**Walking plush panda cub on a leash**

**Who it is for**
- Children of three and up who want a pet to take for a walk. Parents buy it on sight, as a gift.
- Our sewing lines will dress it, so the works must be able to run before the plush goes on.

**What it does**
- Walks forward on hard indoor floors at 50 mm/s or more, started from a handle on the leash.
- When it stands, it looks about, licks and wags its tail.
- Sings, and repeats what it hears. Both must be heard over the drive.

**Targets**
- 100,000 a year. A cheap product: cost decides between workable answers.
- Cub no larger than 300 mm long, 190 mm wide and 280 mm high.
- No more than 550 g with leash and handle.
- One hour of walking on a charge, at about 2 W. Charges from a household USB-C charger.
- The leash reaches a hand 450 mm above the floor. The handle suits a three-year-old's fingers.

**What children will do to it**
- Pull at eyes, nose, tongue and tail: each must hold 90 N.
- Hold a leg or the head while it moves: nothing may strip or overheat.
- Lift it by the leash.
- Drop it from 850 mm onto a hard floor.

**Safety and surroundings**
- EN 71 for toys and EN 62115 for electric toys.
- The battery can be reached only with a tool.
- Stuffing stays away from the child and out of the works.
- Living rooms, with lint and hair on the floor.

## Design

**What walking asks for**

The cub must advance by swinging its legs, and it must be cheap. Stiff legs on plain soles only scuff to and fro. Driven wheels in the paws would need a drive down four swinging legs. So I put a free roller in each paw, with a pawl that lets it turn forward only. A leg swinging forward rolls; a leg swinging back locks and pushes.

The hips are 85 mm above the floor. A crank of 3 mm throw on a 15 mm lever swings each leg ±11.5°, which moves a paw 2 × 85 × 3/15 = 34 mm. Diagonal legs push in turn, so one crank turn gives 68 mm. At 104 rpm that is 118 mm/s. The paw ratchets have 12 teeth and can lose up to 30° of roller at each reversal, about 4.7 mm, which leaves some 100 mm/s before slip. The brief asks for 50.

The price is floor clearance. The toes clear the floor by only about 1.5 mm at full swing, so this is a toy for hard floors.

**One motor, two behaviours**

Walking and looking about never happen together. A second motor would add another 25 × 20 × 15 mm can, a second gear train and a second driver. I use one 130-size motor and reverse it. The last gear, the selector, carries a springy pawl wheel at each end. Forward, one of them drives the cross shaft and the legs. Backward, the other drives the neck cam and the legs rest.

The neck cam moves a sliding link by ±3 mm. On a 17 mm lever this turns the head ±10°. A wire from the same link wags the tail about ±20° on a 9 mm lever. The tongue needs no drive of its own: a wire runs to it from a fixed post 20 mm beside the neck axis, so turning the head slides it 2 × 20 × sin 10° = 7 mm. A wave washer presses on the neck with about 10 N and keeps the head still during the walk.

**Quiet gearing that gives way**

From 7,000 rpm to 104 rpm is 67.5:1. Four gear stages would do it, but the first would mesh at motor speed in the same shell as a microphone. I take the first 2.5:1 with a round rubber belt, then three 3:1 gear stages of module 0.5.

A drag of 1 N at the floor needs 1 N × 85/15 × 3 mm = 17 mN m at the crank. The motor's 1 mN m gives 67.5 mN m before losses, and I count on 40.

When a child holds a leg, a face clutch slips. Its spring presses with about 2 N on 45° ridges at 4 mm radius. That is 8 mN m, or about 12 with friction, and the 9:1 behind it makes roughly 0.1 N m at the cross shaft. At mid-stroke this puts 0.1/0.003 = 33 N on a side link and 0.5 N m on a hip. Near the ends of the swing the crank multiplies the force, and the clutch protects less. The controller also stops the motor after a second above 0.8 A.

**Rubbing pairs and moulds**

At 100,000 a year nearly every hard piece is injection moulded, so each gets a clear parting line, draft and a gate away from running faces. I pair unlike plastics at most of the rubbing faces: acetal pinions on nylon wheels, the acetal selector in a nylon gearbox, acetal couplers and neck shaft in ABS shells. Greased plain bearings then suffice, without ball bearings.

The pins are steel. The stepped ones and the cross shaft are cold headed. The cross shaft is 3 mm square with two corners bevelled, so the cams can only go on opposite each other.

The torso is two ABS shells, 1.5 mm thick, parted at hip height. Each hip seat is half in either shell, so the finished drive, with links and couplers on it, drops in from above. The gearbox stands on the roof of the cell bay and is held down by ribs under the back.

**Keeping the face on**

Eyes and nose have barbed stems through the plush. A nylon washer with six hooked fingers closes behind each barb. The hooks overlap it by about 0.4 mm on some 5 mm², so 90 N gives 17 MPa.

The tail is a nylon staff ending in a ring with a spoke inside the ball, on a 6 mm pivot. Its 8 × 4 mm section carries 90 N straight back at 3 MPa. Pulled up, it bends over the edge of the shell's slot, some 27 mm from the ring's middle: 90 × 27/21 gives about 115 MPa, over twice what moist nylon bears. The staff must get thicker or a steel core.

The tongue is the difficult one. It is moulded round a pierced bar on its slider, so it can't peel off. When it is drawn in, a pull runs through the wire to the fixed post. The post flares to 9.5 mm at its foot and is braced under the roof. Its worst section is about 8 mm below the wire, 6.35 mm outside and 3.6 mm inside, and sees about 35 MPa, close to what ABS bears. The 1.2 mm wire is worse off: its shank lies 2.95 mm off the line of pull, so 90 × 2.95 / 0.17 gives nearly 1,600 MPa. I expect it to bend. The slider's slots then run against two guide posts in the jaw within 8 mm, and these hold the tongue: even one 4.4 mm spigot alone would see only about 13 MPa. The wire must get a coil that gives those 8 mm, which spares the post too, and springs back, or one pull ends the licking; its stiffness has to be worked out.

**Skin and stuffing**

The plush is cut on steel-rule dies and sewn. Loose fibre is allowed only in closed covers: ears, legs and tail. Head, back and chest get bonded wadding. In each paw, leg core and cap form a hard sole that shuts the roller off from the filling. A cloth gusset at each hip twists with the leg.

**Leash, power and wiring**

A radio handle would need its own cell, charger and transmitter. A 3 mm cord with four cores needs none of these. A trigger in the finger opening starts the walk; a button and a slide knob sit on the rim. A ferrule with a 9 mm flange, crimped on behind each grommet, takes the pull.

Two watts for an hour at 3.7 V is 540 mAh, so I choose an 800 mAh pouch cell. It lies in the belly behind a door with a captive screw. Charging cuts off all loads. Motor, speaker, microphone, switch and touch foil plug into one board. The speaker's socket is of another series, because it carries the cell's plus and must not take the microphone's plug. The touch lead passes down the hollow neck with slack. Leash and microphone leads keep a spare turn between two fences, so they can be plugged in with the torso open.

**Building and mending it**

The gearbox is built first, then cranks, links and couplers. Board and drive go into the lower shell; neck, tail and link into the upper. The closed torso can run on the bench before any cloth goes on. Trunk panels, legs, head and face follow. The owner can change the cell; the rest of the cub's works are sewn in.

**Check against the brief**

- Speed: to be tested; about 100 mm/s before slip. It walks straight only, and the child turns it by the leash.
- Looking, licking, wagging: met, by ±10°, 7 mm and about ±20°. Singing, repeating and their loudness over the drive: to be tested; the circuits are only outlined.
- Size: met, at about 264 × 160 × 251 mm of the 300 × 190 × 280 allowed. The ears sweep about 170 mm as the head turns.
- Mass: estimated at 450 to 480 g, to be weighed.
- Running time and power: 0.5 A is 1.85 W and gives 1.6 hours; the current is to be tested.
- USB-C charging: the socket is there; the charging circuit is to be tested.
- Leash: met. Some 370 mm of cord from a back about 130 mm high reaches about 500 mm; the hand is at 450.
- Handle: the opening is 30 × 40 mm, with 22 mm left beside the trigger; to be tried by children.
- 90 N pulls: missed at the tongue, where one pull bends the wire and ends the licking, and at the tail, whose staff yields when pulled up; the rest is to be tested. The washers of eyes and nose look sound, at 17 MPa where moist nylon yields near 50; the plush round them has yet to be pulled. The tongue's wire and post and the tail's staff are the weak spots. Without its spoke the tail's ring, pulled at one point, would see 90 × 10.3/π on 6 mm³, about 50 MPa, and moist nylon yields near that. The spoke, 3 × 4 mm and in line with the staff, carries a pull at the far end at 90/12, about 8 MPa.
- Held leg or head: to be tested, above all near the ends of the stroke. The force on links and levers there has to be worked out, and the current measured while the clutch slips: below 0.8 A the motor runs on.
- Lifting by the leash: to be tested. A plain 6.5 mm ferrule would overlap its hole by only 0.3 mm all round, enough for 5 N at rest. So each ferrule has a 9 mm flange: (9 − 6)/2 gives 1.5 mm of overlap. A jerk is still the question.
- Drop from 850 mm: to be tested. Webs under the roof lead a knock on the head to the side walls.
- EN 71 and EN 62115: to be tested as a whole.
- Battery access: met, as the door's screw needs a screwdriver. Running before dressing: met for the torso; rollers, tongue and handle go on later. Rollers and tongue are first run bare on a bench torso, a jig to be built before the first cubs are sewn; the handle wears no plush and can still be opened.
- Stuffing and lint: closed covers for the loose fibre, and a gearbox inside the torso shells; the seams, the wadding above the open mouth and lint at the rollers are to be tested.
- Cost: not costed. The 46 screws are the labour I would attack first.

**What comes next**

The tongue's spring and a stronger tail staff aren't in the model that follows. Both points hold up its release.

1. Jerk the cub by its handle.
2. Size the tongue's spring and the tail's staff, draw them, and pull tongue and tail with 90 N, the tail upward too.

design.py (build123d, millimetres) builds the pieces and their assembly, and ends with product, the parts list, where each made piece names the folder of its shop programs. Its other words: bodies: what moves as one, the first standing still; joins: how the copies of a body hold; joints: a tree, each at 0 in the pose drawn; stops: copies that meet at the end of a range; loops: pins that close a linkage; couples: gears, screws, belts and cables; rolls: how it runs on the floor; springs: their two ends; cables: drawn only; order: each copy with the way it comes from, and how far; show: about six seconds of the product at work; along: threaded on before the wire is fixed; slings: cloth or cord fast to two bodies; bends: pressed aside as the other moves; yearly: how many are made in a year; spec: the ratings, loads, sizes and flows of such a product; drives: what moves each axis. Part 1 of 4:

FILE: design.py
"""Walking plush panda cub with a leash handle. The cub faces -y; its left side is +x."""
import functools
import math
from bisect import bisect
from itertools import accumulate

from build123d import *


def polar(r, degrees, centre=(0, 0)):
    return centre[0] + r * math.cos(math.radians(degrees)), centre[1] + r * math.sin(math.radians(degrees))


# ---- Axes
HIP_Z, HIP_Y = 85, 50                       # height of hips and cross shaft; from the cross shaft to each hip
STRIDE = 2
NECK_Y, TAIL_Y, TAIL_Z = -55, 66, 106
THROW, HIP_LEVER, NECK_LEVER = 3, 15, 17    # +-11.5 deg at the hips, +-10 deg at the neck
TAIL_LEVER, TONGUE_LEVER = 9, 20            # +-20 deg at the tail, 7 mm at the tongue

# ---- Plush, over the fur. A row is (place, from, to, from, to, fullness, widest line)
CLOTH = 1                                   # backing and pile of 500 g/m2 plush as one sheet
HEAD_SEAM, HEAD_CUT = -84, 121              # the seam over the crown; the throat
HEAD_ROWS = [(z, -w, w, front, back, (2, 2.35), HEAD_SEAM) for z, w, front, back in (
    (119, 36, -107, -42), (125, 46, -113, -37), (137, 56, -117, -33), (155, 63, -122, -31), (242, 66, -127, -31))]
HEAD_END = dict(end=(61, "dome"))
NOSE_Y, NOSE_Z = -143.5, 156
MUZZLE_ROWS = [(-146, -27, 27, 134, 173, 2.2, NOSE_Z), (-100, -28, 28, 133, 174, 2.2, NOSE_Z)]
MUZZLE_END, MUZZLE_BLEND = dict(start=(25, "dome")), 5
CHIN_ROWS = [(-128.5, -19, 19, 122.3, 150, (2.4, 3.3), 136), (-90, -21, 21, 122.3, 150, (2.4, 3.3), 136)]
CHIN_END = dict(start=(14, "dome"))
MOUTH_Z, MOUTH_W, MOUTH_H, MOUTH_DEPTH = 132, 24, 5, 20
EYE_AT, EYE_YAW, EYE_PITCH = (28.5, -118.5, 169.5), 24, 9       # the left eye's socket, and how it looks out and down
PATCH = [(-12, 7), (-7, 15), (2, 18), (12, 14), (20, 4), (24, -10), (22, -23), (14, -33), (5, -34), (1, -28), (0, -18), (-5, -10), (-11, -3)]
PATCH_RISE = 2.5
EYE_D, EYE_RISE = 16, 5
STEM_D, STEM_L, BARB, WASHER_D, WASHER_L = 5.5, 10, 0.5, 16, 6.5
FINGERS, FINGER_T, FINGER_SLIT, HOOK_LAND, HOOK_RAMP = 6, 0.9, 1.1, 0.5, 1.2    # of the lock washer
PASSAGE_D, THROAT_D = STEM_D + 2 * BARB + 0.25, STEM_D + 0.15   # its bore, and between its hooks
BACKING_D, BACKING_T, BACKING_ROOM = 14, 2, 1.5                 # felt round each stem, and the room into which it is squeezed
NOSE = [(0, 7), (6, 5.8), (8.3, 1.5), (5, -4.5), (0, -7), (-5, -4.5), (-8.3, 1.5), (-6, 5.8)]
NOSE_RISE, NOSE_SPIKE = 4.5, (6.4, 0)
EYE_SEAT, NOSE_SEAT = PATCH_RISE - 2 * CLOTH - BACKING_ROOM, -CLOTH - BACKING_ROOM      # where the lock washers bear
EAR_ROOT, EAR_LEAN, EAR_SEAT = (0, HEAD_SEAM, 176), 48, 66.7    # centre of the crown, the ears' lean, and its radius there
EAR_OUT, EAR_W, EAR_H, EAR_T = 72, 59, 46, 11               # centre from EAR_ROOT, width, height, half thickness
TRUNK_ROWS = [(y, -w, w, low, top, (2.8, 2.4), HIP_Z) for y, w, low, top in (
    (-96, 43, 50, 118), (-42, 46, 49, 120), (-22, 47, 48, 128), (2, 48, 47, 135), (28, 46, 47, 136), (91, 42, 49, 132))]
TRUNK_ENDS = dict(start=(28, "dome"), end=(35, "dome"))
CHEST_SEAM, BAND_SEAM, BELLY_Z = -84, -20, 51
HIP_FLOOR, HIP_R, HIP_FLARE = 32, 27, 8                     # the hollows in which the legs swing
HIP_MOUTH = (20, 15, 4, 10)                                 # so far out they are so much wider, and lie so much nearer the ends and higher
SHOULDER_Z, THIGH_Z = 113, 103                              # where the legs end
LEG_SEAM, SOLE_Z = 36, 6                                    # the toes clear the floor by 1.5 at full swing; the pile below is left off
GUSSET_D = 32
WADDING_Z = 44                                              # the armpits stay unstuffed, so that the legs swing
FRONT_LEG = [(z, -heel, toe, inner, outer, (2.3, 3.4 if z > HIP_Z else 2.3), LEG_SEAM) for z, toe, heel, inner, outer in (
    (SOLE_Z, 30, 20, 14, 58), (17, 30, 20, 14, 58), (24, 25, 20, 17, 57), (32, 21, 20, 18, 56),
    (41, 21, 21, 17, 57), (50, 22, 22, 25, 58), (58, 23, 23, 33, 58), (SHOULDER_Z, 25, 25, 33, 58))]
REAR_LEG = [(z, -heel, toe, inner, outer, (2.3, 3.4 if z > HIP_Z else 2.3), LEG_SEAM) for z, toe, heel, inner, outer in (
    (SOLE_Z, 30, 20, 14, 56), (17, 30, 20, 14, 56), (24, 25, 20, 17, 55), (32, 22, 21, 18, 54),
    (41, 23, 22, 18, 55), (50, 24, 23, 26, 55), (58, 25, 24, 33, 54), (THIGH_Z, 25, 25, 33, 50))]
LEG_ENDS = dict(start=(8, "flat"), end=(24, "dome"))
TAIL_D, TAIL_OUT = 26, 37
BIB_AT, BIB_SLOPE, BIB_R = (0, -91.3, 108), 15, 110         # middle of its back, lean from upright, radius round the chest
BIB_W, BIB_DROP, BIB_TOP, BINDING = 94, 41, 11, 5
TOE_TAB, TOE_TAB_AT, TOE_TAB_FACES = (6, 11), (22.8, -26.2, 14.5), (-3, -4, 0)

# ---- Mouldings and screws
WALL, DRAFT, FINE_DRAFT, PLAY, PRESS, LEAD = 1.5, 1, 0.5, 0.25, 0.05, 0.3
FLOAT = 0.15                                                # above and below a piece on its guide post
STRETCH = 0.95                                              # of the bore of a rubber piece, to what it grips
PILOT, CLEAR, POST_D, SPIGOT_D = 1.8, 2.4, 6.5, 4.4         # for tapping screws 2.2; a guide post and its spigot
WIDE_PILOT = 2.05                                           # for tapping screws 2.6
LUG_D, LUG_OUT, LUG_THIN, LUG_THICK = 6.5, 3.6, 2.4, 4.2    # screw ears on the rim of a half shell
DOWEL_D, DOWEL_L = 4, 0.8                                   # round each of their screws

# ---- Torso
TORSO_W, TORSO_L, TORSO_CORNER, TORSO_EDGE = 31, 78, 20, 14     # half width, half length, radii
FLOOR_Z, ROOF_Z = 53, 115
TORSO_LUGS = [(TORSO_W, 0, 0), (-TORSO_W, 0, 180)] + [
    (*polar(TORSO_CORNER, a, (math.copysign(TORSO_W - TORSO_CORNER, 90 - abs(a)), math.copysign(TORSO_L - TORSO_CORNER, a))), a) for a in (70, 110, -70, -110)]
BELLY_W, BELLY_L, BELLY_Y = 42, 77, 17
BAY_W, BAY_L, BAY_Y, BAY_TOP, LEDGE = 32, 52, 24, 62, 1
CELL, CELL_Y = (30, 42, 6), 28.5            # pouch cell 603040
CELL_PLUG, CELL_PLUG_Y = (12, 7.9, 5.9), 2.2    # JST PH, wire to wire, 3 ways
CELL_PAD = (24, 46, 3)                      # squeezed to 2
DOOR_SCREW_Y, DOOR_TAB, BAY_LEAD_X = -7, 12, 11.5
SCREW_NECK, KEEPER = (1.5, 2.6), (1.7, 4.6, 0.8)            # the door screw's plain neck; the washer that holds it captive
RETAINER_Y, RETAINER, RETAINER_SEAT = -13.5, (35, 8.4, 2.5), 1.5
SWITCH_AT, PORT_AT = (-10, RETAINER_Y), (10, RETAINER_Y)
POWER_BODY, POWER_LEVER, POWER_TRAVEL = (12.7, 6.6, 6.4), (3.9, 5), 2.2     # slide switch SS12D10
PORT_BODY = (11.6, 5.8, POWER_BODY[2])
POWER_PINS, PORT_PINS, TERMINAL_L = (-4.7, 0, 4.7), (-3, 3), 5
LAMP_AT, LAMP_D, LAMP_H, LAMP_LEADS = (-13.5, -6.2), 3, 5.2, 4      # it shows that the cell is charging
LAMP_Z = BELLY_Z + LAMP_H
RETAINER_Z = BELLY_Z + WALL + POWER_BODY[2]
SPEAKER_Y, SPEAKER_D, SPEAKER_H = -46, 28, 5.5
BOARD, BOARD_Y, BOARD_Z, BOARD_T = (39, 48), -48, 66, 1.6
BOARD_HOLES = [(16.2, -20.5), (-16.2, 20.5)]
SOCKETS = dict(lamp=(-9.4, 20.5), switch=(-2.2, 20.5), port=(14.2, 20.5), motor=(-14.5, 14), touch=(-2.2, -20), microphone=(5, -20))
CELL_SOCKET, LEASH_SOCKET, SOCKET_PITCH, SOCKET_H = (6, 20.5), (13, 6), 2, 8
SPEAKER_SOCKET, SPEAKER_PITCH, SPEAKER_SOCKET_H = (-9.4, -20), 1.5, 5.6      # JST ZH
MIC_AT, MIC_D, BOOT_D, BOOT_H = (9, -34), 6, 8, 4
LEASH_AT, LEASH_D, BUSH_D, BUSH_BACK, FERRULE = (13, -13), 3, 6, 3.5, (6.5, 4.8)
FERRULE_FLANGE = (9, 0.8)                   # diameter and thickness; it bears on the grommet
CRADLE_Y, CLAMP_Y, CLAMP_W, CASE_KEY = (1, 42), (-5, 28), 13, 2.5
LEAD_GUIDES = [(-21, 8), (-21, 32)]         # they keep the motor's lead under the cams
HIP_BOSS_D, HIP_BOSS_X = 16, 33.5
WEB_Y, WEB_T, WEB_Z, TAIL_SLOT = 12.5, 2, 100, 20       # webs under the roof, before and behind the neck
POST_FOOT_D, POST_BRACE_Z = 9.5, 109        # the tongue's post flares toward the roof, and is braced under it
FENCES_X, FENCE_END, FENCE_Z = (-11.2, 17.6), -21, 90   # the spare loops of leash and microphone lead lie between them

# ---- Gearbox, as (y, z) with x along the shafts
MODULE, BACKLASH = 0.5, 0.08
PINION, WHEEL, LAST_PINION, LAST_WHEEL = 15, 45, 18, 54     # three stages of 3:1
SMALL_PULLEY, LARGE_PULLEY, BELT = 6, 15, 1.5               # pitch diameters: 2.5:1, so 67.5:1 in all
PULLEY_FLANGE, GROOVE = 2.2, 60             # from the middle of the groove; its angle
CROSS = (0, HIP_Z)
IDLER = polar(MODULE * (LAST_PINION + LAST_WHEEL) / 2, -20, CROSS)
CLUTCH = polar(MODULE * (PINION + WHEEL) / 2, 40, IDLER)
INPUT = polar(MODULE * (PINION + WHEEL) / 2, -65, CLUTCH)
MOTOR = polar(22, -7.5, INPUT)
CASE_X, CASE_FRONT, CASE_STEP, CASE_BACK, CASE_TOP, CASE_LOW = 9, -16.5, 43, 70, 103, 81.5
CASE_BEVEL = (9, 15)                        # head room over the terminals of switch and charging socket
CASE_LUGS = [(CASE_FRONT, 86, 180), (12, CASE_TOP, 90), (CASE_STEP, 92, 0), (CASE_BACK - 1.8, CASE_LOW - 1.2, 50)]
MOTOR_D, MOTOR_FLATS, MOTOR_L, MOTOR_SHAFT = 20, 15, 25, 9.5    # motor 130
TAG_PITCH, TAG_DEPTH, TAG_H, TAG_SLOT = 5, 22.5, 2.5, 10        # its solder tags, on a flat of the end cap; their way through the case
PIN_D, PIN_L, SHOULDER_D = 2, 25, 3
FACE, SELECTOR_FACE = 3, 4
SELECTOR_X, IDLER_X, CLUTCH_X, COLLAR_X, BELT_X = -8.8, -4, 0.7, 7.3, 14       # where the first three wheels begin; the collar; the middle of the belt
IDLER_END, GATE_ROOM = 0.7, 0.5             # the idler's hub ends clear of the case, for its gate mark
CLUTCH_D, CLUTCH_TEETH, CLUTCH_RISE, SPRING_D, SPRING_WIRE = 11, 6, 0.7, 6, 0.5
SPRING_X = CLUTCH_X + FACE - 1
# The two turning shafts, as (end, shoulder, shoulder, end); their wheels are pressed home against the shoulders
CLUTCH_STEPS = (-PIN_L / 2, CLUTCH_X, COLLAR_X - 1.5, PIN_L / 2)
INPUT_STEPS = (-CASE_X - 1, CLUTCH_X + FACE + 2.3, BELT_X - PULLEY_FLANGE, BELT_X + PULLEY_FLANGE)
HUB_D, KEY_D, KEY_FLATS, SLEEVE_D, SQUARE, SQUARE_BEVEL = 11, 9.4, 8.4, 6, 3, 0.7
COUPLING_X, COUPLING_R, PAWL_T, CUP_DEPTH, CUP_L = 10.8, 9, 3, 3.4, 4.8
WALK_CUP_DEPTH = CUP_DEPTH + 0.6                            # with room for the selector's end play and gate mark
RAMPS, DRIVE_RAMP, PAW_RAMP = 12, 0.8, 0.5                  # teeth of a ratchet, and how high they are
NECK_CAM_D, CAM_D, CAM_X, CAM_L, CAM_WALL = 18, 13, 20.3, 4.7, 1.2
CROSS_END, CAM_SCREW = CAM_X + CAM_L - CAM_WALL, (THROW + 1.2, 0)
CROSS_OUTLINE = [(0, -CROSS_END), (1.2, -CROSS_END), (2.2, 1 - CROSS_END), (2.2, CROSS_END - 1), (1.2, CROSS_END), (0, CROSS_END)]   # its pointed ends
CAM_HOLE, CAM_HOLES = 2.4, [polar(4.1, a, (THROW, 0)) for a in (108, -108, 54, -54)]     # the first two take the cap's pegs

# ---- Legs
LINK_X, LINK_T, LINK_W, LEVER_X, LEVER_T = 22, 2.7, 8, 25, 3
LINK_RIB, LINK_RIB_SPAN = (1.5, 1.3), (12, 41)              # width and height; from the link's middle
JOURNAL_D, AXLE_D, AXLE_L, LEG_KEY, LEG_KEY_X = 12, 5, 64, 8, 40
CORE_W, CORE_L, CORE_RIM, CORE_X, LEG_HUB_D, LEG_SEAT_X = 24, HIP_Z - SOLE_Z + WALL, 36.5, 44.5, 15, 41.8
ROLLER_D, ROLLER_W, TYRE_W, ROLLER_SEAT, ROLLER_R, ROLLER_KEY, ROLLER_FLATS = 18, 8, 7, 15.4, 6.5, 5.2, 4.2
ROLLER_DROP, ROLLER_X, ROLLER_PIN_L, ROLLER_PIN_HEAD = HIP_Z - ROLLER_D / 2, CORE_X - WALL - 0.2, 11, (3.6, 0.9)
CORE_BAYS, CORE_RIB, SOLE_LIP = 5, 1.2, 3                   # the lowest bay holds the roller
PAW_CAP_X, PAW_CAP_H = ROLLER_X - ROLLER_W - 0.3 - WALL, CORE_L / CORE_BAYS + CORE_RIB / 2

# ---- Neck, head and tail
NECK_LINK_Z, NECK_LINK_T, NECK_LINK_W, GUIDES_Y, TAIL_PIN_Y, NECK_PIN = 104, 3.5, 9, (-34, 27), 39.2, 5
NECK_D, NECK_FLATS, NECK_SCREW, LEVER_Z, COLLAR_Z = 15, 12, 4.6, (107.8, 110.5), (111.4, 122)
NECK_WASHER, WASHER_WAVES, WASHER_PRELOAD = (15.5, 18.5, 0.2), 3, 0.5
FORK_T, FORK_W, FORK_X = 3.8, 6.2, -18
SKULL_Y, SKULL_R, JAW_Z, JAW_SEAM, CROWN_Z, CROWN_R = -75, 36, 124, 135, 226, 15
SNOUT_W, SNOUT_Y = 25, -119
HEAD_LUGS = [(*polar(SKULL_R, a, (0, SKULL_Y)), a) for a in (20, 160, -35, -145)]
TONGUE_W, TONGUE_T, TONGUE_TIP, TONGUE_COVER = 20, 3, -129, 1.3
ANCHOR, ANCHOR_Y, ANCHOR_HOLE, ANCHOR_PITCH = (17, 6), -108.6, 3.2, 5.2      # the slider's cross bar, inside the tongue
SLIDER_T, SLIDER_W, SLIDER_GUIDES_Y, SLIDER_PIN = 2, 11, (-97, -78), (12.5, -82)
SLIDER_TOP = MOUTH_Z - TONGUE_T / 2
WIRE_D, WIRE_L, EYE_R, EYE_WRAP, WIRE_SEAT = 1.2, 28, 2.95, 290, 1.6
STAFF_W, STAFF_T, TAIL_POST_D, TAIL_SPIGOT_D = 8, 4, 9, 6
TAIL_HUB = (98, TAIL_Z + STAFF_T / 2)
TOUCH_PLUG, TOUCH_PLUG_AT = (5.6, 9.5, 3.7), (-18, -80)     # wire to wire, 1.25 pitch
NECK_SLOT = (4.6, 9)                                        # the lead's half of that plug passes it
FOIL_D, FOIL_T = 24, 0.3

# ---- Handle, about the middle of its round panel
HANDLE_AT, HANDLE_H, HANDLE_EDGE = (68, -10), 23, 2.5
# Points on the outline, each with the direction in which it runs there
HANDLE = [(-30, 0, 90), (-5, 25, 6), (8, 26, 10), (27, 38, 48), (48, 51, -5), (73, 16, -88), (52, -14, -151), (0, -28, 180)]
GRIP_AT, GRIP_HOLE = (43.5, 19.5), (15, 20)                 # the finger opening
PANEL, PANEL_AT, PANEL_TURN, PANEL_DEPTH = (21, 16), (0, 1), 15, 0.4
HANDLE_SCREWS = [(13, -19.5), (-10.5, 17), (47, 45), (60.5, 1), (-21.5, -10)]
TRIGGER_AT, BUTTON_AT, KNOB_AT, CORD_AT = (58.5, 21, 180), (-6, -27.4, -102), (52, -14, -61), (-30, 0, 180)   # on the rim, facing out
TRIGGER, BUTTON = (30, 17, 7, 8, 5.5), (15, 14, 5.5, 6, 3)   # width, height, corner, rise, edge
KNOB, KNOB_LIFT = (12, 11, 1.5), 0.4
KNOB_STEM, KNOB_FLANGE, KEY_CATCH, KEY_BACK, KEY_TRAVEL = 5.4, 7.6, 2.1, 3.4, 0.25
TACT_BODY, TACT_PLUNGER = (6, 6, 3.5), 1.5                      # tact switch 6 x 6 x 5
RECORD_BODY, RECORD_PLUNGER, RECORD_AXIS, RECORD_PINS = (7.5, 7, 3.5), 1.25, 4, 3.85    # angled tact switch PTS645Vx39
SONG_BODY, SONG_LEVER, SONG_TRAVEL, SONG_TABS = (8.6, 4.7, 4.4), (2, 4), 2, (8.2, 1.5)  # angled slide switch OS102011MA1Q
HANDLE_BOARD = [(-10, -22), (4, -23.5), (8, -23), (8, -14), (18, -14), (18, -22), (38, -18),
                (56.4, -7.8), (53.5, -2.7), (48.5, -4), (36, -4), (24, 2), (-10, 2)]
HANDLE_BOARD_Z, HANDLE_BOARD_HOLES = 7, [(2, -9), (30, -10)]
CORD_PADS, TRIGGER_PADS, PAD_PITCH = (-3, -1), (38, -7), 3.6
BOARD_TOP = HANDLE_BOARD_Z + BOARD_T - HANDLE_H / 2             # from the seam
SONG_AT = polar(-KEY_BACK - SONG_BODY[2] / 2, KNOB_AT[2], KNOB_AT)

STROKE = -HIP_LEVER * math.sin(math.radians(STRIDE))        # of the left side link
CRANK = math.degrees(math.acos(STROKE / THROW))
NECK_CRANK = CRANK + 360 / RAMPS
NECK_STROKE = THROW * math.cos(math.radians(NECK_CRANK))
LOOK = -math.degrees(math.atan(NECK_STROKE / NECK_LEVER))

ALONG_Y = Plane(origin=(0, 0, 0), x_dir=(0, 1, 0), z_dir=(0, 0, 1))
UP_HEAD = Plane(origin=(0, 0, 0), x_dir=(0, 0, 1), z_dir=(0, 1, 0))
UP_LEG = Plane(origin=(0, 0, 0), x_dir=(0, 0, 1), z_dir=(1, 0, 0))
FAR, CUT = 400, Mode.SUBTRACT


# ---- Smooth bodies from rows
def cross_section(x, y0, y1, z0, z1, n, mid):
    """The outline across X at x: y0 to y1 wide at height mid, z0 to z1 high. n, (above, below): 2 an ellipse, 3 full."""
    y, half, edges = (y0 + y1) / 2, (y1 - y0) / 2, []
    for high, power in zip((z1 - mid, z0 - mid), n):
        turns = [k * math.pi / 400 for k in range(401)]
        rise = [abs(math.sin(t)) ** (2 / power) if 0 < k < 400 else 0 for k, t in enumerate(turns)]
        fine = [Vector(x, y + half * math.copysign(abs(math.cos(t)) ** (2 / power), math.cos(t)), mid + high * r) for t, r in zip(turns, rise)]
        run = [0, *accumulate((b - a).length for a, b in zip(fine, fine[1:]))]
        spots = [(bisect(run, s := run[-1] * k / 12) - 1, s) for k in range(1, 12)]
        points = [fine[0], *(fine[i] + (fine[i + 1] - fine[i]) * ((s - run[i]) / (run[i + 1] - run[i])) for i, s in spots), fine[-1]]
        ways = [Vector(0, 0, way * high).normalized() * (run[-1] / 12) for way in (1, -1)]
        edges.append(Edge.make_spline(points, ways, parameters=list(range(13)), scale=False))
    return Wire(edges)


def rounded(row, depth, how):
    """Rows that close an end over depth: as a "dome", or "flat" with an edge of that radius."""
    x, y0, y1, z0, z1, n, mid = row
    y, out = (y0 + y1) / 2, []
    for f in (0.12, 0.2, 0.3, 0.4, 0.5, 0.6, 0.7, 0.8, 0.87, 0.93, 0.97, 0.99, 1):
        size, edge = (f, 0) if how == "dome" else (1, abs(depth) * (1 - f))
        out.append((x + depth * (1 - math.sqrt(1 - f * f)), y + (y0 - y) * size + edge, y + (y1 - y) * size - edge,
                    mid + (z0 - mid) * size + edge, mid + (z1 - mid) * size - edge, n, mid))
    return out


def even(rows, count=40):
    """Rows at even steps, on curves that pass through the given ones and never overshoot them."""
    flat = [(*r[:5], *(r[5] if isinstance(r[5], tuple) else (r[5], r[5])), r[6]) for r in rows]
    steps = [math.hypot(b[0] - a[0], max(abs(v - u) for u, v in zip(a[1:5], b[1:5]))) for a, b in zip(flat, flat[1:])]
    rates = [[(v - u) / h for u, v in zip(a, b)] for a, b, h in zip(flat, flat[1:], steps)]
    slopes = [rates[0], *([2 * p * q / (p + q) if p * q > 0 else 0 for p, q in zip(a, b)] for a, b in zip(rates, rates[1:])), rates[-1]]
    out = []
    for i in range(count):
        s, k = i * sum(steps) / (count - 1), 0
        while k < len(steps) - 1 and s > steps[k]:
            s, k = s - steps[k], k + 1
        t, h = s / steps[k], steps[k]
        r = [(1 + 2 * t) * (1 - t) ** 2 * a + t * (1 - t) ** 2 * h * p + t * t * (3 - 2 * t) * b + t * t * (t - 1) * h * q
             for a, b, p, q in zip(flat[k], flat[k + 1], slopes[k], slopes[k + 1])]
        out.append((*r[:5], (r[5], r[6]), r[7]))
    return out


def body(rows, wall=0, start=None, end=None, at=Plane.XY):
    """A smooth solid along the X of at, through rows (x, y0, y1, z0, z1, n, mid); with wall, the room inside it.
    start, end: (depth, "dome" or "flat") closes that end; None cuts it square."""
    if wall:
        near = [(rows[max(k - 1, 0)], rows[min(k + 1, len(rows) - 1)]) for k in range(len(rows))]
        rows = [(r[0], *(r[i] + wall * math.hypot(1, (b[i] - a[i]) / (b[0] - a[0])) * (1 if i % 2 else -1) for i in range(1, 5)), *r[5:])
                for r, (a, b) in zip(rows, near)]
    for way, how in ((1, start), (-1, end)):
        if how:
            first, *rest = rows[::way]
            rows = (rounded((first[0] + way * wall, *first[1:]), way * (how[0] - wall), how[1]) + rest)[::way]
    return Solid.make_loft([at * cross_section(*r) for r in even(rows)])


# ---- Features that many pieces share
def level(z):
    return Plane.XY.offset(z)


def zone(x=(-FAR, FAR), y=(-FAR, FAR), z=(-FAR, FAR)):
    """The block between these limits."""
    return Solid.make_box(x[1] - x[0], y[1] - y[0], z[1] - z[0], Plane((x[0], y[0], z[0])))


def rod(d, start, way, length):
    return Solid.make_cylinder(d / 2, length, Plane(start, z_dir=way))


def cone(wide, narrow, root, tip, place):
    seat = Plane((*place, root), x_dir=(1, 0, 0), z_dir=(0, 0, tip - root))
    return Solid.make_cone(wide / 2, narrow / 2, abs(tip - root), seat) if wide != narrow else Solid.make_cylinder(wide / 2, abs(tip - root), seat)


def boss(d, root, tip, *places, draft=FINE_DRAFT, lead=0):
    """Round bosses along z, d wide at the root and drafted toward the tip, which may have a lead-in."""
    end = d - 2 * abs(tip - root) * math.tan(math.radians(draft))
    for place in places or [(0, 0)]:
        stud = cone(d, end, root, tip, place)
        add(stud.chamfer(lead, None, stud.edges().filter_by(GeomType.CIRCLE).sort_by(Axis.Z, reverse=tip > root)[:1]) if lead else stud)


def bore(d, mouth, floor, *places, draft=0, lead=0):
    """Holes along z, d wide at the mouth, which may have a lead-in."""
    end = d - 2 * abs(floor - mouth) * math.tan(math.radians(draft))
    for place in places or [(0, 0)]:
        add(cone(d, end, mouth, floor, place), mode=CUT)
        if lead:
            add(cone(d + 2 * lead, d - lead, mouth, mouth + math.copysign(1.5 * lead, floor - mouth), place), mode=CUT)


def pilot(mouth, floor, *places):
    """Holes for tapping screws."""
    bore(PILOT, mouth, floor, *places, draft=FINE_DRAFT)


def journal(d, inner, outer, *places):
    """Bores for pins, d wide behind a lead-in at the inner end, and drafted open toward the outer."""
    bore(d + 2 * abs(outer - inner) * math.tan(math.radians(FINE_DRAFT)), outer, inner, *places, draft=FINE_DRAFT)
    bore(d, inner, inner + math.copysign(2 * LEAD, outer - inner), *places, lead=LEAD)


def rib(width, length, root, tip, *places, corner=0, mode=Mode.ADD):
    """Rectangular ribs or pockets along z, drafted toward the tip."""
    with BuildSketch(level(root)) as section:
        with Locations(*places):
            RectangleRounded(width, length, corner) if corner else Rectangle(width, length)
    extrude(section.sketch, amount=tip - root, dir=(0, 0, 1), taper=DRAFT, mode=mode)


def block(*sizes, corner=0):
    """A rib on its own, to cut a notch with."""
    with BuildPart() as notch:
        rib(*sizes, corner=corner)
    return notch.part


def flatted(d, flats):
    """A round with two flats: a key."""
    with BuildSketch() as key:
        Circle(d / 2)
        Rectangle(d + 1, flats, mode=Mode.INTERSECT)
    return key.sketch


def teardrop(large, small, span):
    """Round two circles of these radii, the small one on +x: a lever, or the run of a belt."""
    lean = math.degrees(math.acos((large - small) / span))
    with BuildSketch() as outline:
        with BuildLine():
            ThreePointArc(polar(large, lean), (-large, 0), polar(large, -lean))
            ThreePointArc(polar(small, -lean, (span, 0)), (span + small, 0), polar(small, lean, (span, 0)))
            for a in (lean, -lean):
                Line(polar(large, a), polar(small, a, (span, 0)))
        make_face()
    return outline.sketch


def spline_outline(points, grow=0):
    """A closed smooth outline through points listed clockwise, moved outward by grow."""
    ring = [Vector(*p) for p in points]
    out = [(ring[(k + 1) % len(ring)] - ring[k - 1]).normalized().rotate(Axis.Z, 90) for k in range(len(ring))]
    steps = [0, *accumulate((b - a).length for a, b in zip(ring, ring[1:] + ring[:1]))]
    return Wire([Edge.make_spline([p + n * grow for p, n in zip(ring, out)], periodic=True, parameters=steps)])


def mirrored(left):
    with BuildPart() as right:
        add(left)
        mirror(about=Plane.YZ, mode=Mode.REPLACE)
    return right.part


# ---- Plush. Each *_form is the stuffed shape or, with wall, the shape under the cloth
def eye_plane(side):
    yaw, pitch = math.radians(EYE_YAW * side), math.radians(EYE_PITCH)
    look = (math.sin(yaw) * math.cos(pitch), -math.cos(yaw) * math.cos(pitch), -math.sin(pitch))
    return Plane((EYE_AT[0] * side, *EYE_AT[1:]), x_dir=(math.cos(yaw), math.sin(yaw), 0), z_dir=look)


NOSE_PLANE = Plane((0, NOSE_Y, NOSE_Z), x_dir=(1, 0, 0), z_dir=(0, -1, 0))
STEM_PLANES = [eye_plane(1), eye_plane(-1), NOSE_PLANE]
# Holes in the panels, as (diameter, start, way, depth)
STEM_HOLES = [(STEM_D + 0.2, tuple(p.offset(3).origin), tuple(-p.z_dir), 8) for p in STEM_PLANES]
STEM_HOLES += [(1.7, tuple(NOSE_PLANE.from_local_coords((*NOSE_SPIKE, 1))), (0, 1, 0), 5)]
PATCH_HOLES = [(STEM_D + 0.2, (0, 0, PATCH_RISE + 1), (0, 0, -1), 6)]
NECK_HOLES = [(NECK_D + 5, (0, NECK_Y, 124), (0, 0, -1), 14)]
POST_HOLES = [(POST_FOOT_D, (TONGUE_LEVER, NECK_Y, 122), (0, 0, -1), 12)]
LEASH_HOLES = [(LEASH_D + 2, (*LEASH_AT, 138), (0, 0, -1), 16)]
HIP_HOLE = HIP_BOSS_D + 0.5
HUB_HOLES = [(HIP_HOLE, (HIP_FLOOR, 0, HIP_Z), (1, 0, 0), 3)]
# Slots, as ((size along x, size across it, corner), start, way, depth)
MOUTH_SLOTS = [((MOUTH_W, MOUTH_H, MOUTH_H / 2 - 0.1), (0, SNOUT_Y - MOUTH_DEPTH, MOUTH_Z), (0, 1, 0), MOUTH_DEPTH)]
RUMP_SLOTS = [((27, STAFF_T + 1.2, 1), (0, 94, TAIL_Z), (0, -1, 0), 16)]
STAFF_SLOTS = [((STAFF_W + 0.1, STAFF_T + 0.1, 0.1), (0, -TAIL_D / 2 - 1, 0), (0, 1, 0), 5)]
SOLE_SLOTS = [((CORE_X - PAW_CAP_X, CORE_W, 0.1), ((CORE_X + PAW_CAP_X) / 2, 0, SOLE_Z - 1), (0, 0, 1), 5)]


def hip_holes(y):
    return [(HIP_HOLE, (HIP_FLOOR + 2, y, HIP_Z), (-1, 0, 0), 8)]


def panel(skin, holes=(), slots=(), **limits):
    """The part of a skin between its seams, with its holes and slots."""
    with BuildPart() as cloth:
        add(skin)
        add(zone(**limits), mode=Mode.INTERSECT)
        for hole in holes:
            add(rod(*hole), mode=CUT)
        for size, start, way, depth in slots:
            with BuildSketch(Plane(start, x_dir=(1, 0, 0), z_dir=way)):
                RectangleRounded(*size)
            extrude(amount=depth, mode=CUT)
    return cloth.part


@functools.cache
def head_form(wall=0):
    skull = body(HEAD_ROWS, wall, at=UP_HEAD, **HEAD_END)
    muzzle = body(MUZZLE_ROWS, wall, at=ALONG_Y, **MUZZLE_END).split(NOSE_PLANE.offset(-wall), Keep.BOTTOM)
    chin = body(CHIN_ROWS, wall, at=ALONG_Y, **CHIN_END)
    socket = eye_plane(1).offset(-wall).location * Solid.make_loft([Pos(0, 0, z) * spline_outline(PATCH, z / 3 + 0.7 * wall + 0.1) for z in (0, 20)], ruled=True)
    face = skull.fuse(muzzle).solid()
    face = face.fillet(MUZZLE_BLEND + wall, new_edges(skull, muzzle, combined=face))
    return face.fuse(chin).cut(socket).cut(socket.mirror(Plane.YZ))


@functools.cache
def head_skin():
    return head_form().cut(head_form(CLOTH))


def make_face_panel():
    return panel(head_skin(), STEM_HOLES, MOUTH_SLOTS, y=(-FAR, HEAD_SEAM), z=(HEAD_CUT, FAR))


def make_nape_panel():
    return panel(head_skin(), y=(HEAD_SEAM, FAR), z=(HEAD_CUT, FAR))


def throat_outline():
    """It closes the head underneath, round the neck and the tongue's post"""
    with BuildSketch() as outline:
        add(body(HEAD_ROWS, CLOTH, at=UP_HEAD, **HEAD_END).split(level(HEAD_CUT)).faces().sort_by(Axis.Z)[0].moved(Pos(0, 0, -HEAD_CUT)))
        with Locations((0, NECK_Y)):
            Circle(NECK_D / 2 + 3, mode=CUT)
        with Locations((TONGUE_LEVER, NECK_Y)):
            SlotCenterToCenter(7.2, POST_D + 2, rotation=90, mode=CUT)
    return outline.sketch


def make_throat_panel():
    with BuildPart() as throat:
        extrude(throat_outline(), amount=CLOTH, dir=(0, 0, 1))
    return throat.part


def patch_form(wall=0):
    rise = PATCH_RISE - wall
    return Solid.make_loft([Pos(0, 0, z) * spline_outline(PATCH, -inset - wall) for inset, z in ((0, 0), (0.7, 0.65 * rise), (2.5, rise))])


def patch_pad():
    return patch_form(CLOTH).fuse(Solid.extrude(Face(spline_outline(PATCH, -CLOTH)), Vector(0, 0, -4 * CLOTH)))


def make_left_eye_patch():
    return panel(patch_form().cut(patch_form(CLOTH)), PATCH_HOLES)


def make_right_eye_patch():
    return mirrored(make_left_eye_patch())


@functools.cache
def ear_form(wall=0):
    rows = [(x, -EAR_H / 2, EAR_H / 2, -EAR_T, EAR_T, 2.2, 0) for x in (-EAR_W / 2, EAR_W / 2)]
    pad = body(rows, wall, start=(EAR_W / 2 - 2, "dome"), end=(EAR_W / 2 - 2, "dome"))
    return pad.cut(rod(2 * (EAR_SEAT + wall), (0, -EAR_OUT, -2 * EAR_T), (0, 0, 1), 4 * EAR_T))


def make_ear_panel():
    return panel(ear_form().cut(ear_form(CLOTH)), z=(0, FAR))


def hip_hollow(y, top, side, wall):
    """It opens outward, most toward the cub's ends and top, so that the cloth turns no sharp edge."""
    out, grow, along, up = HIP_MOUTH
    flare, end, outlines = math.radians(HIP_FLARE), math.copysign(1, y), []
    for f in (0, 1):
        r, middle, z = HIP_R + f * grow + 0.5 * wall, y + end * (f * along - 0.1 * wall), top + 2 - HIP_R + f * up - 0.15 * wall
        dy, dz = r * math.cos(flare), r * math.sin(flare)
        foot = dy + (z + dz - HIP_Z / 3) * math.tan(flare)
        with BuildLine(Plane.YZ.offset(side * (HIP_FLOOR - wall + f * out))) as outline:
            ThreePointArc((middle - dy, z + dz), (middle, z + r), (middle + dy, z + dz))
            Polyline((middle + dy, z + dz), (middle + foot, HIP_Z / 3), (middle - foot, HIP_Z / 3), (middle - dy, z + dz))
        outlines.append(outline.wire())
    return Solid.make_loft(outlines, ruled=True)


@functools.cache
def trunk_form(wall=0):
    trunk = body(TRUNK_ROWS, wall, at=ALONG_Y, **TRUNK_ENDS)
    return trunk.cut(*(hip_hollow(y, top, side, wall) for y, top in ((-HIP_Y, SHOULDER_Z), (HIP_Y, THIGH_Z)) for side in (1, -1)))


@functools.cache
def trunk_skin():
    return trunk_form().cut(trunk_form(CLOTH))


def make_chest_panel():
    return panel(trunk_skin(), y=(-FAR, CHEST_SEAM))


def shoulder_panel(holes):
    return panel(trunk_skin(), hip_holes(-HIP_Y) + NECK_HOLES + holes, x=(0, FAR), y=(CHEST_SEAM, BAND_SEAM))


def make_left_shoulder_panel():
    return shoulder_panel(POST_HOLES)


def make_right_shoulder_panel():
    return mirrored(shoulder_panel([]))


def flank_panel(holes):
    """Cut away under the belly for the door, the switch and the charging socket"""
    return panel(trunk_skin(), hip_holes(HIP_Y) + holes, RUMP_SLOTS, x=(0, FAR), y=(BAND_SEAM, FAR), z=(BELLY_Z, FAR))


def make_left_flank_panel():
    return flank_panel(LEASH_HOLES)


def make_right_flank_panel():
    return mirrored(flank_panel([]))


@functools.cache
def leg_form(front, wall=0):
    """A left leg, upright under a hip at y = 0."""
    return body(FRONT_LEG if front else REAR_LEG, wall, at=UP_LEG, **LEG_ENDS)


@functools.cache
def sleeve(front, outer):
    """Sleeve and inseam are sewn all round into a closed bag; the core's hub and sole fill its two openings."""
    skin = leg_form(front).cut(leg_form(front, CLOTH))
    return panel(skin, (), SOLE_SLOTS, x=(LEG_SEAM, FAR)) if outer else panel(skin, HUB_HOLES, SOLE_SLOTS, x=(0, LEG_SEAM))


def make_left_front_sleeve():
    return sleeve(True, True)


def make_left_front_inseam():
    return sleeve(True, False)


def make_left_rear_sleeve():
    return sleeve(False, True)


def make_left_rear_inseam():
    return sleeve(False, False)


def make_right_front_sleeve():
    return mirrored(sleeve(True, True))


def make_right_front_inseam():
    return mirrored(sleeve(True, False))


def make_right_rear_sleeve():
    return mirrored(sleeve(False, True))


def make_right_rear_inseam():
    return mirrored(sleeve(False, False))


def cloth_ring(outer, inner, thick):
    with BuildPart() as ring:
        with BuildSketch():
            Circle(outer / 2)
            Circle(inner / 2, mode=CUT)
        extrude(amount=thick)
    return ring.part


def make_hip_gusset():
    """Sewn to the inseam round its hole and to the trunk round its rim; it twists with the leg's swing"""
    return cloth_ring(GUSSET_D, HIP_HOLE, CLOTH)


def make_stem_backing():
    """Felt that keeps the hole in the plush from stretching, and takes up the stem's play"""
    return cloth_ring(BACKING_D, STEM_D + 0.2, BACKING_T)


def tail_form(wall=0):
    with BuildPart() as ball:
        Sphere(TAIL_D / 2 - wall)
    return ball.part


def make_tail_panel():
    """The two halves close round the staff, behind its ring."""
    return panel(tail_form().cut(tail_form(CLOTH)), (), STAFF_SLOTS, z=(0, FAR))


def bib_outline(inset=0):
    with BuildSketch() as outline:
        with BuildLine():
            w = BIB_W / 2 - inset
            EllipticalCenterArc((0, 0), w, BIB_DROP - inset, start_angle=180, arc_size=180)
            Polyline((w, 0), (w, BIB_TOP), (-w, BIB_TOP), (-w, 0))
        make_face()
    return outline.sketch


def draped(outline, lift):
    """Flat cloth curved round the chest, lift above the bib's back."""
    chest = Face.extrude(Edge.make_circle(BIB_R + lift, Plane((0, 2 * BIB_TOP, -BIB_R), x_dir=(1, 0, 0), z_dir=(0, -1, 0)), 45, 135), (0, -2 * BIB_DROP, 0))
    back = chest.intersect(Solid.extrude(outline.face().moved(Pos(0, 0, BIB_W / 4)), (0, 0, -BIB_W / 2))).faces()[0]
    with BuildPart() as cloth:
        thicken(back, CLOTH, normal_override=(0, 0, 1))
    return cloth.part


def make_bib():
    return draped(bib_outline(), 0)


def make_bib_binding():
    return draped(bib_outline() - bib_outline(BINDING), CLOTH)


def make_toe_tab():
    with BuildPart() as tab:
        with BuildSketch():
            SlotOverall(TOE_TAB[1], TOE_TAB[0], rotation=90)
        extrude(amount=CLOTH)
    return tab.part


# ---- Stuffing: loose fibre in the closed covers of ears, legs and tail, bonded wadding elsewhere.
def make_head_filling():
    with BuildPart() as filling:
        add(head_form(CLOTH))
        add(zone(z=(JAW_SEAM + 6, FAR)), mode=Mode.INTERSECT)
        add(skull_form(-0.5), mode=CUT)
        for seat in STEM_PLANES:
            add(rod(WASHER_D + 5, seat.offset(-STEM_L / 2).origin + Vector(0, STEM_L / 2 + 1.5, 0), (0, -1, 0), 2.5 * STEM_L), mode=CUT)
    return filling.part


def make_ear_filling():
    return ear_form(CLOTH)


def make_back_filling():
    with BuildPart() as filling:
        add(trunk_form(CLOTH))
        add(zone(y=(BAND_SEAM + 2, HIP_Y + 8), z=(BAY_TOP, FAR)), mode=Mode.INTERSECT)
        with BuildSketch(Plane.XZ):
            with Locations((0, ROOF_Z / 2)):
                RectangleRounded(2 * TORSO_W + 1, ROOF_Z, TORSO_EDGE - 2)
        extrude(amount=TORSO_L, both=True, mode=CUT)
        add(zone(x=(-TORSO_W - 9, TORSO_W + 9), y=(-5, 5), z=(0, HIP_Z + 6)), mode=CUT)
        bore(BUSH_D + 6, ROOF_Z - 1, FAR, LEASH_AT)
    return filling.part


def make_tail_filling():
    """One wad lies on each side of the staff's ring."""
    with BuildPart() as filling:
        add(tail_form(CLOTH))
        add(zone(z=(STAFF_T / 2, FAR)), mode=Mode.INTERSECT)
    return filling.part


def make_chest_filling():
    with BuildPart() as filling:
        add(trunk_form(CLOTH))
        add(zone(y=(-FAR, CHEST_SEAM - 0.5)), mode=Mode.INTERSECT)
    return filling.part


def leg_filling(front):
    with BuildPart() as filling:
        add(leg_form(front, CLOTH))
        add(zone(x=(LEG_SEAM, FAR)), mode=Mode.INTERSECT)
        add(zone(x=(0, CORE_X), y=(-CORE_W / 2 - PLAY, CORE_W / 2 + PLAY), z=(0, HIP_Z + CORE_W / 2 + PLAY)), mode=CUT)
    return filling.part


def make_left_front_filling():
    return leg_filling(True)


def make_left_rear_filling():
    return leg_filling(False)


def make_right_front_filling():
    return mirrored(leg_filling(True))


def make_right_rear_filling():
    return mirrored(leg_filling(False))


def leg_wadding(front):
    """It holds out the inner side of leg and paw."""
    with BuildPart() as wadding:
        add(leg_form(front, CLOTH))
        add(zone(x=(0, LEG_SEAM), z=(0, WADDING_Z)), mode=Mode.INTERSECT)
        add(zone(x=(PAW_CAP_X - 1, FAR), y=(-CORE_W / 2, CORE_W / 2), z=(0, HIP_Z - CORE_L + PAW_CAP_H)), mode=CUT)
    return wadding.part


def make_left_front_wadding():
    return leg_wadding(True)


def make_left_rear_wadding():
    return leg_wadding(False)


def make_right_front_wadding():
    return mirrored(leg_wadding(True))


def make_right_rear_wadding():
    return mirrored(leg_wadding(False))


# ---- Eyes and nose, locked in the cloth by washers
def stem(top, seat, hollow):
    """Its barb snaps through the lock washer, whose face then lies at seat."""
    barb, tip = seat - WASHER_L, seat + CLOTH - STEM_L
    boss(STEM_D, top, barb, draft=0)
    boss(STEM_D + 2 * BARB, barb, barb - 0.7)
    add(cone(STEM_D + 2 * BARB - 0.05, STEM_D - 0.4, barb - 0.7, tip, (0, 0)))
    bore(STEM_D / 2, tip, top + hollow, draft=FINE_DRAFT)


def make_eye():
    rim, r = PATCH_RISE + 0.8, EYE_D / 2
    with BuildPart() as eye:
        with BuildSketch(Plane.XZ):
            with BuildLine():
                Polyline((0, PATCH_RISE + EYE_RISE), (0, PATCH_RISE), (r, PATCH_RISE), (r - 0.1, rim), (r - 0.9, rim))
                TangentArc((0, PATCH_RISE + EYE_RISE), (r - 0.9, rim), tangent=(1, 0))
            make_face()
        revolve()
        stem(PATCH_RISE, EYE_SEAT, EYE_RISE - 2)
    return eye.part


def make_nose():
    with BuildPart() as nose:
        add(Solid.make_loft([Pos(0, 0, NOSE_RISE * z) * spline_outline([(x * f, y * f) for x, y in NOSE])
                             for f, z in ((1, 0), (0.94, 0.3), (0.8, 0.6), (0.6, 0.82), (0.38, 0.95), (0.15, 1))]))
        stem(0, NOSE_SEAT, NOSE_RISE - 2)
        boss(1.6, 0, -CLOTH - 0.3, NOSE_SPIKE)          # keeps it from turning
    return nose.part


def washer_passage():
    """The stem's barb runs freely down it, as far as the ramp of the hooks."""
    wide, land = PASSAGE_D / 2, HOOK_LAND - WASHER_L
    narrow = wide + (land + HOOK_RAMP + LEAD) * math.tan(math.radians(FINE_DRAFT))
    with BuildPart() as passage:
        with BuildSketch(Plane.XZ):
            Polygon((0, land), (THROAT_D / 2, land), (narrow, land + HOOK_RAMP), (wide, -LEAD), (wide + LEAD, 0), (0, 0), align=None)
        revolve()
    return passage.part


def make_lock_washer():
    """Its hub is slit into fingers, whose hooked ends close behind the stem's barb. A sharp ridge on its face bites into the cloth."""
    ridge = BACKING_D / 2 - 1.5
    slit, passage = block(FINGER_SLIT, WASHER_D, -WASHER_L, -WALL, (0, 0)), washer_passage()
    with BuildPart() as washer:
        boss(PASSAGE_D + 2 * FINGER_T, -WALL, -WASHER_L)
        with PolarLocations(0, FINGERS // 2, angular_range=180):
            add(slit, mode=CUT)
        boss(WASHER_D, 0, -WALL)
        with BuildSketch(Plane.XZ):
            Polygon((ridge - 0.5, 0), (ridge + 0.5, 0), (ridge + 0.1, 0.4), (ridge - 0.1, 0.4), align=None)
        revolve()
        add(passage, mode=CUT)
        bore(THROAT_D, HOOK_LAND - WASHER_L, -WASHER_L)
    return washer.part


# ---- Half shells
def lug_screws(lugs):
    return [polar(LUG_OUT, a, (x, y)) for x, y, a in lugs]


def add_lugs(lugs, z, way, tapped):
    with BuildSketch(level(z)) as ears:
        for x, y, a in lugs:
            with Locations((x, y)):
                RectangleRounded(2 * LUG_OUT + LUG_D, LUG_D, 2.2, rotation=a)
    extrude(ears.sketch, amount=way * (LUG_THICK if tapped else LUG_THIN), dir=(0, 0, 1), taper=DRAFT)


def pierce_lugs(lugs, z, way, tapped):
    """Each tapped ear has a dowel that locates in the other half's ear."""
    screws = lug_screws(lugs)
    if tapped:
        boss(DOWEL_D, z, z - way * DOWEL_L, *screws, lead=LEAD)
        pilot(z - way * DOWEL_L, z + way * LUG_THICK, *screws)
    else:
        bore(DOWEL_D + 0.2, z, z + way * DOWEL_L, *screws)
        bore(CLEAR, z, z + way * LUG_THIN, *screws)


def tub(plan, z, depth, edge):
    """A drafted solid from the rim at z, with its far edge rounded."""
    with BuildPart() as solid:
        extrude(Pos(0, 0, z) * plan, amount=depth, dir=(0, 0, 1), taper=DRAFT)
        fillet(solid.faces().sort_by(Axis.Z)[-1 if depth > 0 else 0].edges(), edge)
    return solid.part


@functools.cache
def torso_form(way, wall=0):
    with BuildSketch() as plan:
        RectangleRounded(2 * (TORSO_W - wall), 2 * (TORSO_L - wall), TORSO_CORNER - wall)
    return tub(plan.sketch, HIP_Z, (ROOF_Z if way > 0 else FLOOR_Z) - HIP_Z - way * wall, TORSO_EDGE - wall)


def hip_seats():
    return [rod(JOURNAL_D + PLAY, (side * (HIP_BOSS_X + 0.05), y, HIP_Z), (-side, 0, 0), 5.5) for y in (-HIP_Y, HIP_Y) for side in (1, -1)]


def torso_half(way):
    """Adds the bare half shell, with its ears and the seats of the four hips."""
    add(torso_form(way))
    add_lugs(TORSO_LUGS, HIP_Z, way, way > 0)
    with BuildPart() as seats:
        for y in (-HIP_Y, HIP_Y):
            add(rod(HIP_BOSS_D, (-2 * HIP_BOSS_X, y, HIP_Z), (1, 0, 0), 4 * HIP_BOSS_X))
        rib(2 * HIP_BOSS_X, 2 * TORSO_L, HIP_Z, HIP_Z + way * HIP_BOSS_D, (0, 0), mode=Mode.INTERSECT)
    add(seats.part)
    add(torso_form(way, WALL), mode=CUT)
    add(hip_seats(), mode=CUT)
    pierce_lugs(TORSO_LUGS, HIP_Z, way, way > 0)


def board_places(places):
    return [(x, BOARD_Y + y) for x, y in places]


def bay_windows():
    """One for the door's tab, one for the cell's lead."""
    return [block(DOOR_TAB + 1, 4, BAY_TOP, BELLY_Z + WALL, (0, BAY_Y + BAY_L / 2 + 0.8)),
            block(6, 4, BAY_TOP, BELLY_Z + 2 * WALL, (BAY_LEAD_X, BAY_Y - BAY_L / 2 - 0.8))]

def make_lower_shell():
    floor, belly, recess = FLOOR_Z + WALL, BELLY_Z + WALL, BELLY_Z + SCREW_NECK[1]
    with BuildPart() as inside:
        boss(5, FLOOR_Z, BOARD_Z, *board_places(BOARD_HOLES))
        boss(3.5, FLOOR_Z, BOARD_Z, *board_places([(-x, y) for x, y in BOARD_HOLES]))
        rib(1.3, 5, FLOOR_Z, BAY_TOP + 1, *LEAD_GUIDES)
        add(torso_form(-1, WALL / 2), mode=Mode.INTERSECT)
    with BuildPart() as shell:
        torso_half(-1)
        add(inside.part)
        pilot(BOARD_Z, BOARD_Z - 6.5, *board_places(BOARD_HOLES))
        # it shuts the tail's slot against fingers, and backs the staff
        rib(TAIL_SLOT - 2 * PLAY, 2.8, HIP_Z, TAIL_Z - STAFF_T / 2 - 0.3, (0, TORSO_L - WALL + 1.4))
        # belly plate, through the opening in the fur
        with BuildPart() as sump:
            rib(BELLY_W, BELLY_L, floor + 2, BELLY_Z, (0, BELLY_Y), corner=6)
            fillet(sump.faces().sort_by(Axis.Z)[0].edges(), 2.5)
            add(torso_form(-1, WALL / 2), mode=CUT)
        add(sump.part)
        rib(BELLY_W - 2 * WALL, BELLY_L - 2 * WALL, floor + 2, belly, (0, BELLY_Y), corner=6 - WALL, mode=CUT)
        # cell bay, whose roof carries the gearbox; the door lies on a ledge at each side
        rib(BELLY_W - WALL, BAY_L - 2, belly, belly + WALL, (0, BAY_Y))
        rib(BAY_W + 2 * WALL, BAY_L + 2 * WALL, belly, BAY_TOP, (0, BAY_Y), corner=1 + WALL)
        rib(9, 9, belly, belly + WALL, (0, DOOR_SCREW_Y))
        boss(KEEPER[1] + 2.8, belly, recess + 1.2, (0, DOOR_SCREW_Y))
        boss(4.4, recess, BAY_TOP - 3, (0, DOOR_SCREW_Y))
        rib(BAY_W, BAY_L, BELLY_Z, BAY_TOP - WALL, (0, BAY_Y), corner=1, mode=CUT)
        rib(BAY_W + 2 * LEDGE, BAY_L, BELLY_Z, belly, (0, BAY_Y), corner=1, mode=CUT)
        rib(6.5, 12, BELLY_Z, belly, (0, DOOR_SCREW_Y + 3), corner=3, mode=CUT)
        # stops for the cell's end; the middle one keeps its plug off the pouch
        stops = CELL_Y - CELL[1] / 2 - 0.65
        rib(3, 1, BAY_TOP - WALL, BAY_TOP - WALL - 4, *[(s * (BAY_W / 2 - 1), stops) for s in (1, -1)])
        rib(CELL_PLUG[0] + 1, 1, BAY_TOP - WALL, BAY_TOP - WALL - 4.8, (0, stops))
        bore(KEEPER[1] + 0.4, belly, recess, (0, DOOR_SCREW_Y))
        pilot(recess, BAY_TOP - 3, (0, DOOR_SCREW_Y))
        add(bay_windows(), mode=CUT)
        rib(6, 2, BAY_TOP, BAY_TOP + 4, *[(s * (CASE_X + WALL + 3.1), y) for s in (1, -1) for y in CRADLE_Y])
        # pockets for the switch and the charging socket, and the post of their retainer
        rib(6, 4.6, belly, RETAINER_Z - RETAINER_SEAT, (0, RETAINER_Y))
        for place, (width, length, _) in ((SWITCH_AT, POWER_BODY), (PORT_AT, PORT_BODY)):
            rib(width + 3.2, length + 3.2, belly, belly + 3, place, corner=1)
            rib(width + 0.3, length + 0.3, belly + 3, belly, place, mode=CUT)
        pilot(RETAINER_Z - RETAINER_SEAT, belly - 0.6, (0, RETAINER_Y))
        rib(POWER_LEVER[0] + POWER_TRAVEL + 0.8, POWER_LEVER[0] + 0.6, BELLY_Z, belly, SWITCH_AT, mode=CUT)
        rib(9.6, 4, BELLY_Z, belly, PORT_AT, corner=1.5, mode=CUT)
        # seat of the charge lamp, whose tip lies flush with the belly
        rib(LAMP_D + 2.6, LAMP_D + 3, belly, LAMP_Z - 1, LAMP_AT)
        bore(LAMP_D + 0.1, LAMP_Z - 1, BELLY_Z, LAMP_AT, lead=LEAD / 2)
        # speaker seat and grille
        boss(SPEAKER_D + 2.6, floor, floor + 3, (0, SPEAKER_Y))
        bore(SPEAKER_D + 0.2, floor + 3, floor, (0, SPEAKER_Y), draft=FINE_DRAFT)
        bore(2.2, FLOOR_Z, floor, *[polar(r, 360 * k / n, (0, SPEAKER_Y)) for r, n in ((0, 1), (5, 6), (10, 12)) for k in range(n)])
    return shell.part


def guide_posts(root, shoulder, tip, *places):
    """Posts with a spigot on which a piece slides or turns, kept on by a flanged screw."""
    boss(POST_D, root, shoulder, *places)
    boss(SPIGOT_D, shoulder, tip, *places, lead=LEAD)
    pilot(tip, root, *places)


def roof_posts(shoulder, tip, *places):
    """Guide posts that hang from the roof, cored from outside."""
    guide_posts(ROOF_Z - WALL + 0.4, shoulder, tip, *places)
    bore(POST_D - 2 * WALL, ROOF_Z, shoulder + WALL, *places, draft=FINE_DRAFT)


def tail_slot():
    return block(TAIL_SLOT, 10, HIP_Z, TAIL_HUB[1] + 0.3, (0, TORSO_L - 2))


def make_upper_shell():
    roof, guides = ROOF_Z - WALL, [(-NECK_LEVER, y) for y in GUIDES_Y]
    post, link_top = (TONGUE_LEVER, NECK_Y), NECK_LINK_Z + NECK_LINK_T
    tail, shoulder, tip = (0, TAIL_Y), TAIL_HUB[1] + FLOAT, TAIL_HUB[0] - FLOAT
    # webs lead a knock on the head to the side walls; ribs brace the posts of tongue and tail; two fences keep leads from the links
    with BuildPart() as webs:
        rib(2 * TORSO_W, WEB_T, ROOF_Z, WEB_Z, (0, NECK_Y - WEB_Y), (0, NECK_Y + WEB_Y))
        rib(NECK_LINK_W + 1.4, 2 * WEB_T, WEB_Z, link_top + 0.6, (-NECK_LEVER, NECK_Y + WEB_Y), mode=CUT)
        rib(WEB_T, 2 * WEB_Y, ROOF_Z, COLLAR_Z[0], (0, NECK_Y))
        rib(WEB_T, 2 * WEB_Y, ROOF_Z, POST_BRACE_Z, post)
        boss(POST_FOOT_D, ROOF_Z, POST_BRACE_Z, post)
        rib(WALL, TORSO_L - TAIL_Y, ROOF_Z, TAIL_HUB[1] + 0.3, (0, (TORSO_L + TAIL_Y) / 2))
        boss(TAIL_POST_D, ROOF_Z, shoulder, tail)
        rib(WEB_T, FENCE_END - NECK_Y - WEB_Y, ROOF_Z, FENCE_Z, *[(x, (FENCE_END + NECK_Y + WEB_Y) / 2) for x in FENCES_X])
        add(torso_form(1, WALL / 2), mode=Mode.INTERSECT)
    with BuildPart() as foot:
        add(cone(POST_FOOT_D, POST_D - 0.5, roof - WALL, JAW_Z, post))
        add(torso_form(1, WALL / 2), mode=CUT)
    with BuildPart() as shell:
        torso_half(1)
        add(webs.part)
        # neck bearing
        boss(NECK_D + 3.6, ROOF_Z - 0.5, COLLAR_Z[1], (0, NECK_Y))
        boss(NECK_D + 3.6, ROOF_Z - 0.5, COLLAR_Z[0], (0, NECK_Y))
        bore(NECK_D + PLAY, *COLLAR_Z, (0, NECK_Y), draft=FINE_DRAFT, lead=LEAD)
        # the fixed post that works the tongue as the head turns; it takes a pull on the tongue while that is drawn in
        add(foot.part)
        fillet(shell.edges(Select.NEW), WALL)
        boss(POST_D, roof, SLIDER_TOP, post)
        boss(SPIGOT_D, SLIDER_TOP, SLIDER_TOP + WIRE_SEAT, post)
        bore(POST_FOOT_D - 2 * WEB_T, POST_BRACE_Z, SLIDER_TOP - 5, post, draft=4)
        pilot(SLIDER_TOP + WIRE_SEAT, SLIDER_TOP - 5, post)
        roof_posts(link_top + FLOAT, NECK_LINK_Z - FLOAT, *guides)
        # the tail's pivot
        boss(TAIL_SPIGOT_D, shoulder, tip, tail, lead=LEAD)
        bore(TAIL_POST_D - 2 * WALL - 0.5, ROOF_Z, shoulder + 2, tail, draft=FINE_DRAFT)
        bore(WIDE_PILOT, tip, shoulder + 2, tail, draft=FINE_DRAFT)
        # two braced ribs hold the gearbox down
        rib(CLAMP_W, 1.2, roof, CASE_TOP, *[(0, y) for y in CLAMP_Y])
        rib(1.2, 7, roof, CASE_TOP, *[(s * CLAMP_W / 2, y) for y in CLAMP_Y for s in (1, -1)])
        # microphone seat, leash hole and the tail's slot
        boss(BOOT_D + 2.4, roof, roof - BOOT_H, MIC_AT)
        bore(BOOT_D - 0.25, roof - BOOT_H, roof, MIC_AT, draft=FINE_DRAFT, lead=LEAD)
        bore(2, ROOF_Z, roof, MIC_AT)
        bore(BUSH_D - PRESS, ROOF_Z, roof, LEASH_AT)
        add(tail_slot(), mode=CUT)
    return shell.part


def make_door():
    with BuildPart() as door:
        rib(BAY_W + 2 * LEDGE - 0.5, BAY_L - 0.8, WALL, 0, (0, 0), corner=1)
        rib(6, 11, WALL, 0, (0, DOOR_SCREW_Y + 2.8 - BAY_Y), corner=2.8)
        rib(DOOR_TAB, 3.2, WALL, WALL + 1.2, (0, BAY_L / 2 + 0.2))
        bore(CLEAR, 0, WALL, (0, DOOR_SCREW_Y - BAY_Y))
    return door.part


def make_cell_pad():
    """Stuck to the door; it holds cell and plug, and leaves the cell room to swell."""
    with BuildPart() as pad:
        with BuildSketch():
            RectangleRounded(*CELL_PAD[:2], 2)
        extrude(amount=CELL_PAD[2])
    return pad.part


def make_retainer():
    """It takes the push of a finger on the switch and of a plug on the socket; their terminals pass its windows."""
    length, width, thick = RETAINER
    with BuildPart() as bar:
        rib(length, width, 0, thick, (0, 0), corner=1.5)
        boss(6.8, 0, -RETAINER_SEAT)
        bore(4.7, thick, 0, draft=DRAFT)
        bore(CLEAR, 0, -RETAINER_SEAT)
        rib(11.5, 2.6, thick, 0, (SWITCH_AT[0], 0), (PORT_AT[0], 0), corner=1, mode=CUT)
    return bar.part


# ---- Gearbox. Its pieces are drawn along z, which lies along the cub's x
def case_plan(wall=0):
    with BuildSketch() as plan:
        Polygon((CASE_FRONT + CASE_BEVEL[0], BAY_TOP), (CASE_BACK, BAY_TOP), (CASE_BACK, CASE_LOW), (CASE_STEP, CASE_LOW),
                (CASE_STEP, CASE_TOP), (CASE_FRONT, CASE_TOP), (CASE_FRONT, BAY_TOP + CASE_BEVEL[1]), align=None)
        step = plan.vertices().sort_by_distance((CASE_STEP, CASE_LOW))[0]
        fillet([v for v in plan.vertices() if v != step], 5)
        fillet(plan.vertices().sort_by_distance((CASE_STEP, CASE_LOW))[0], 2)
        if wall:
            offset(amount=-wall)
    return plan.sketch
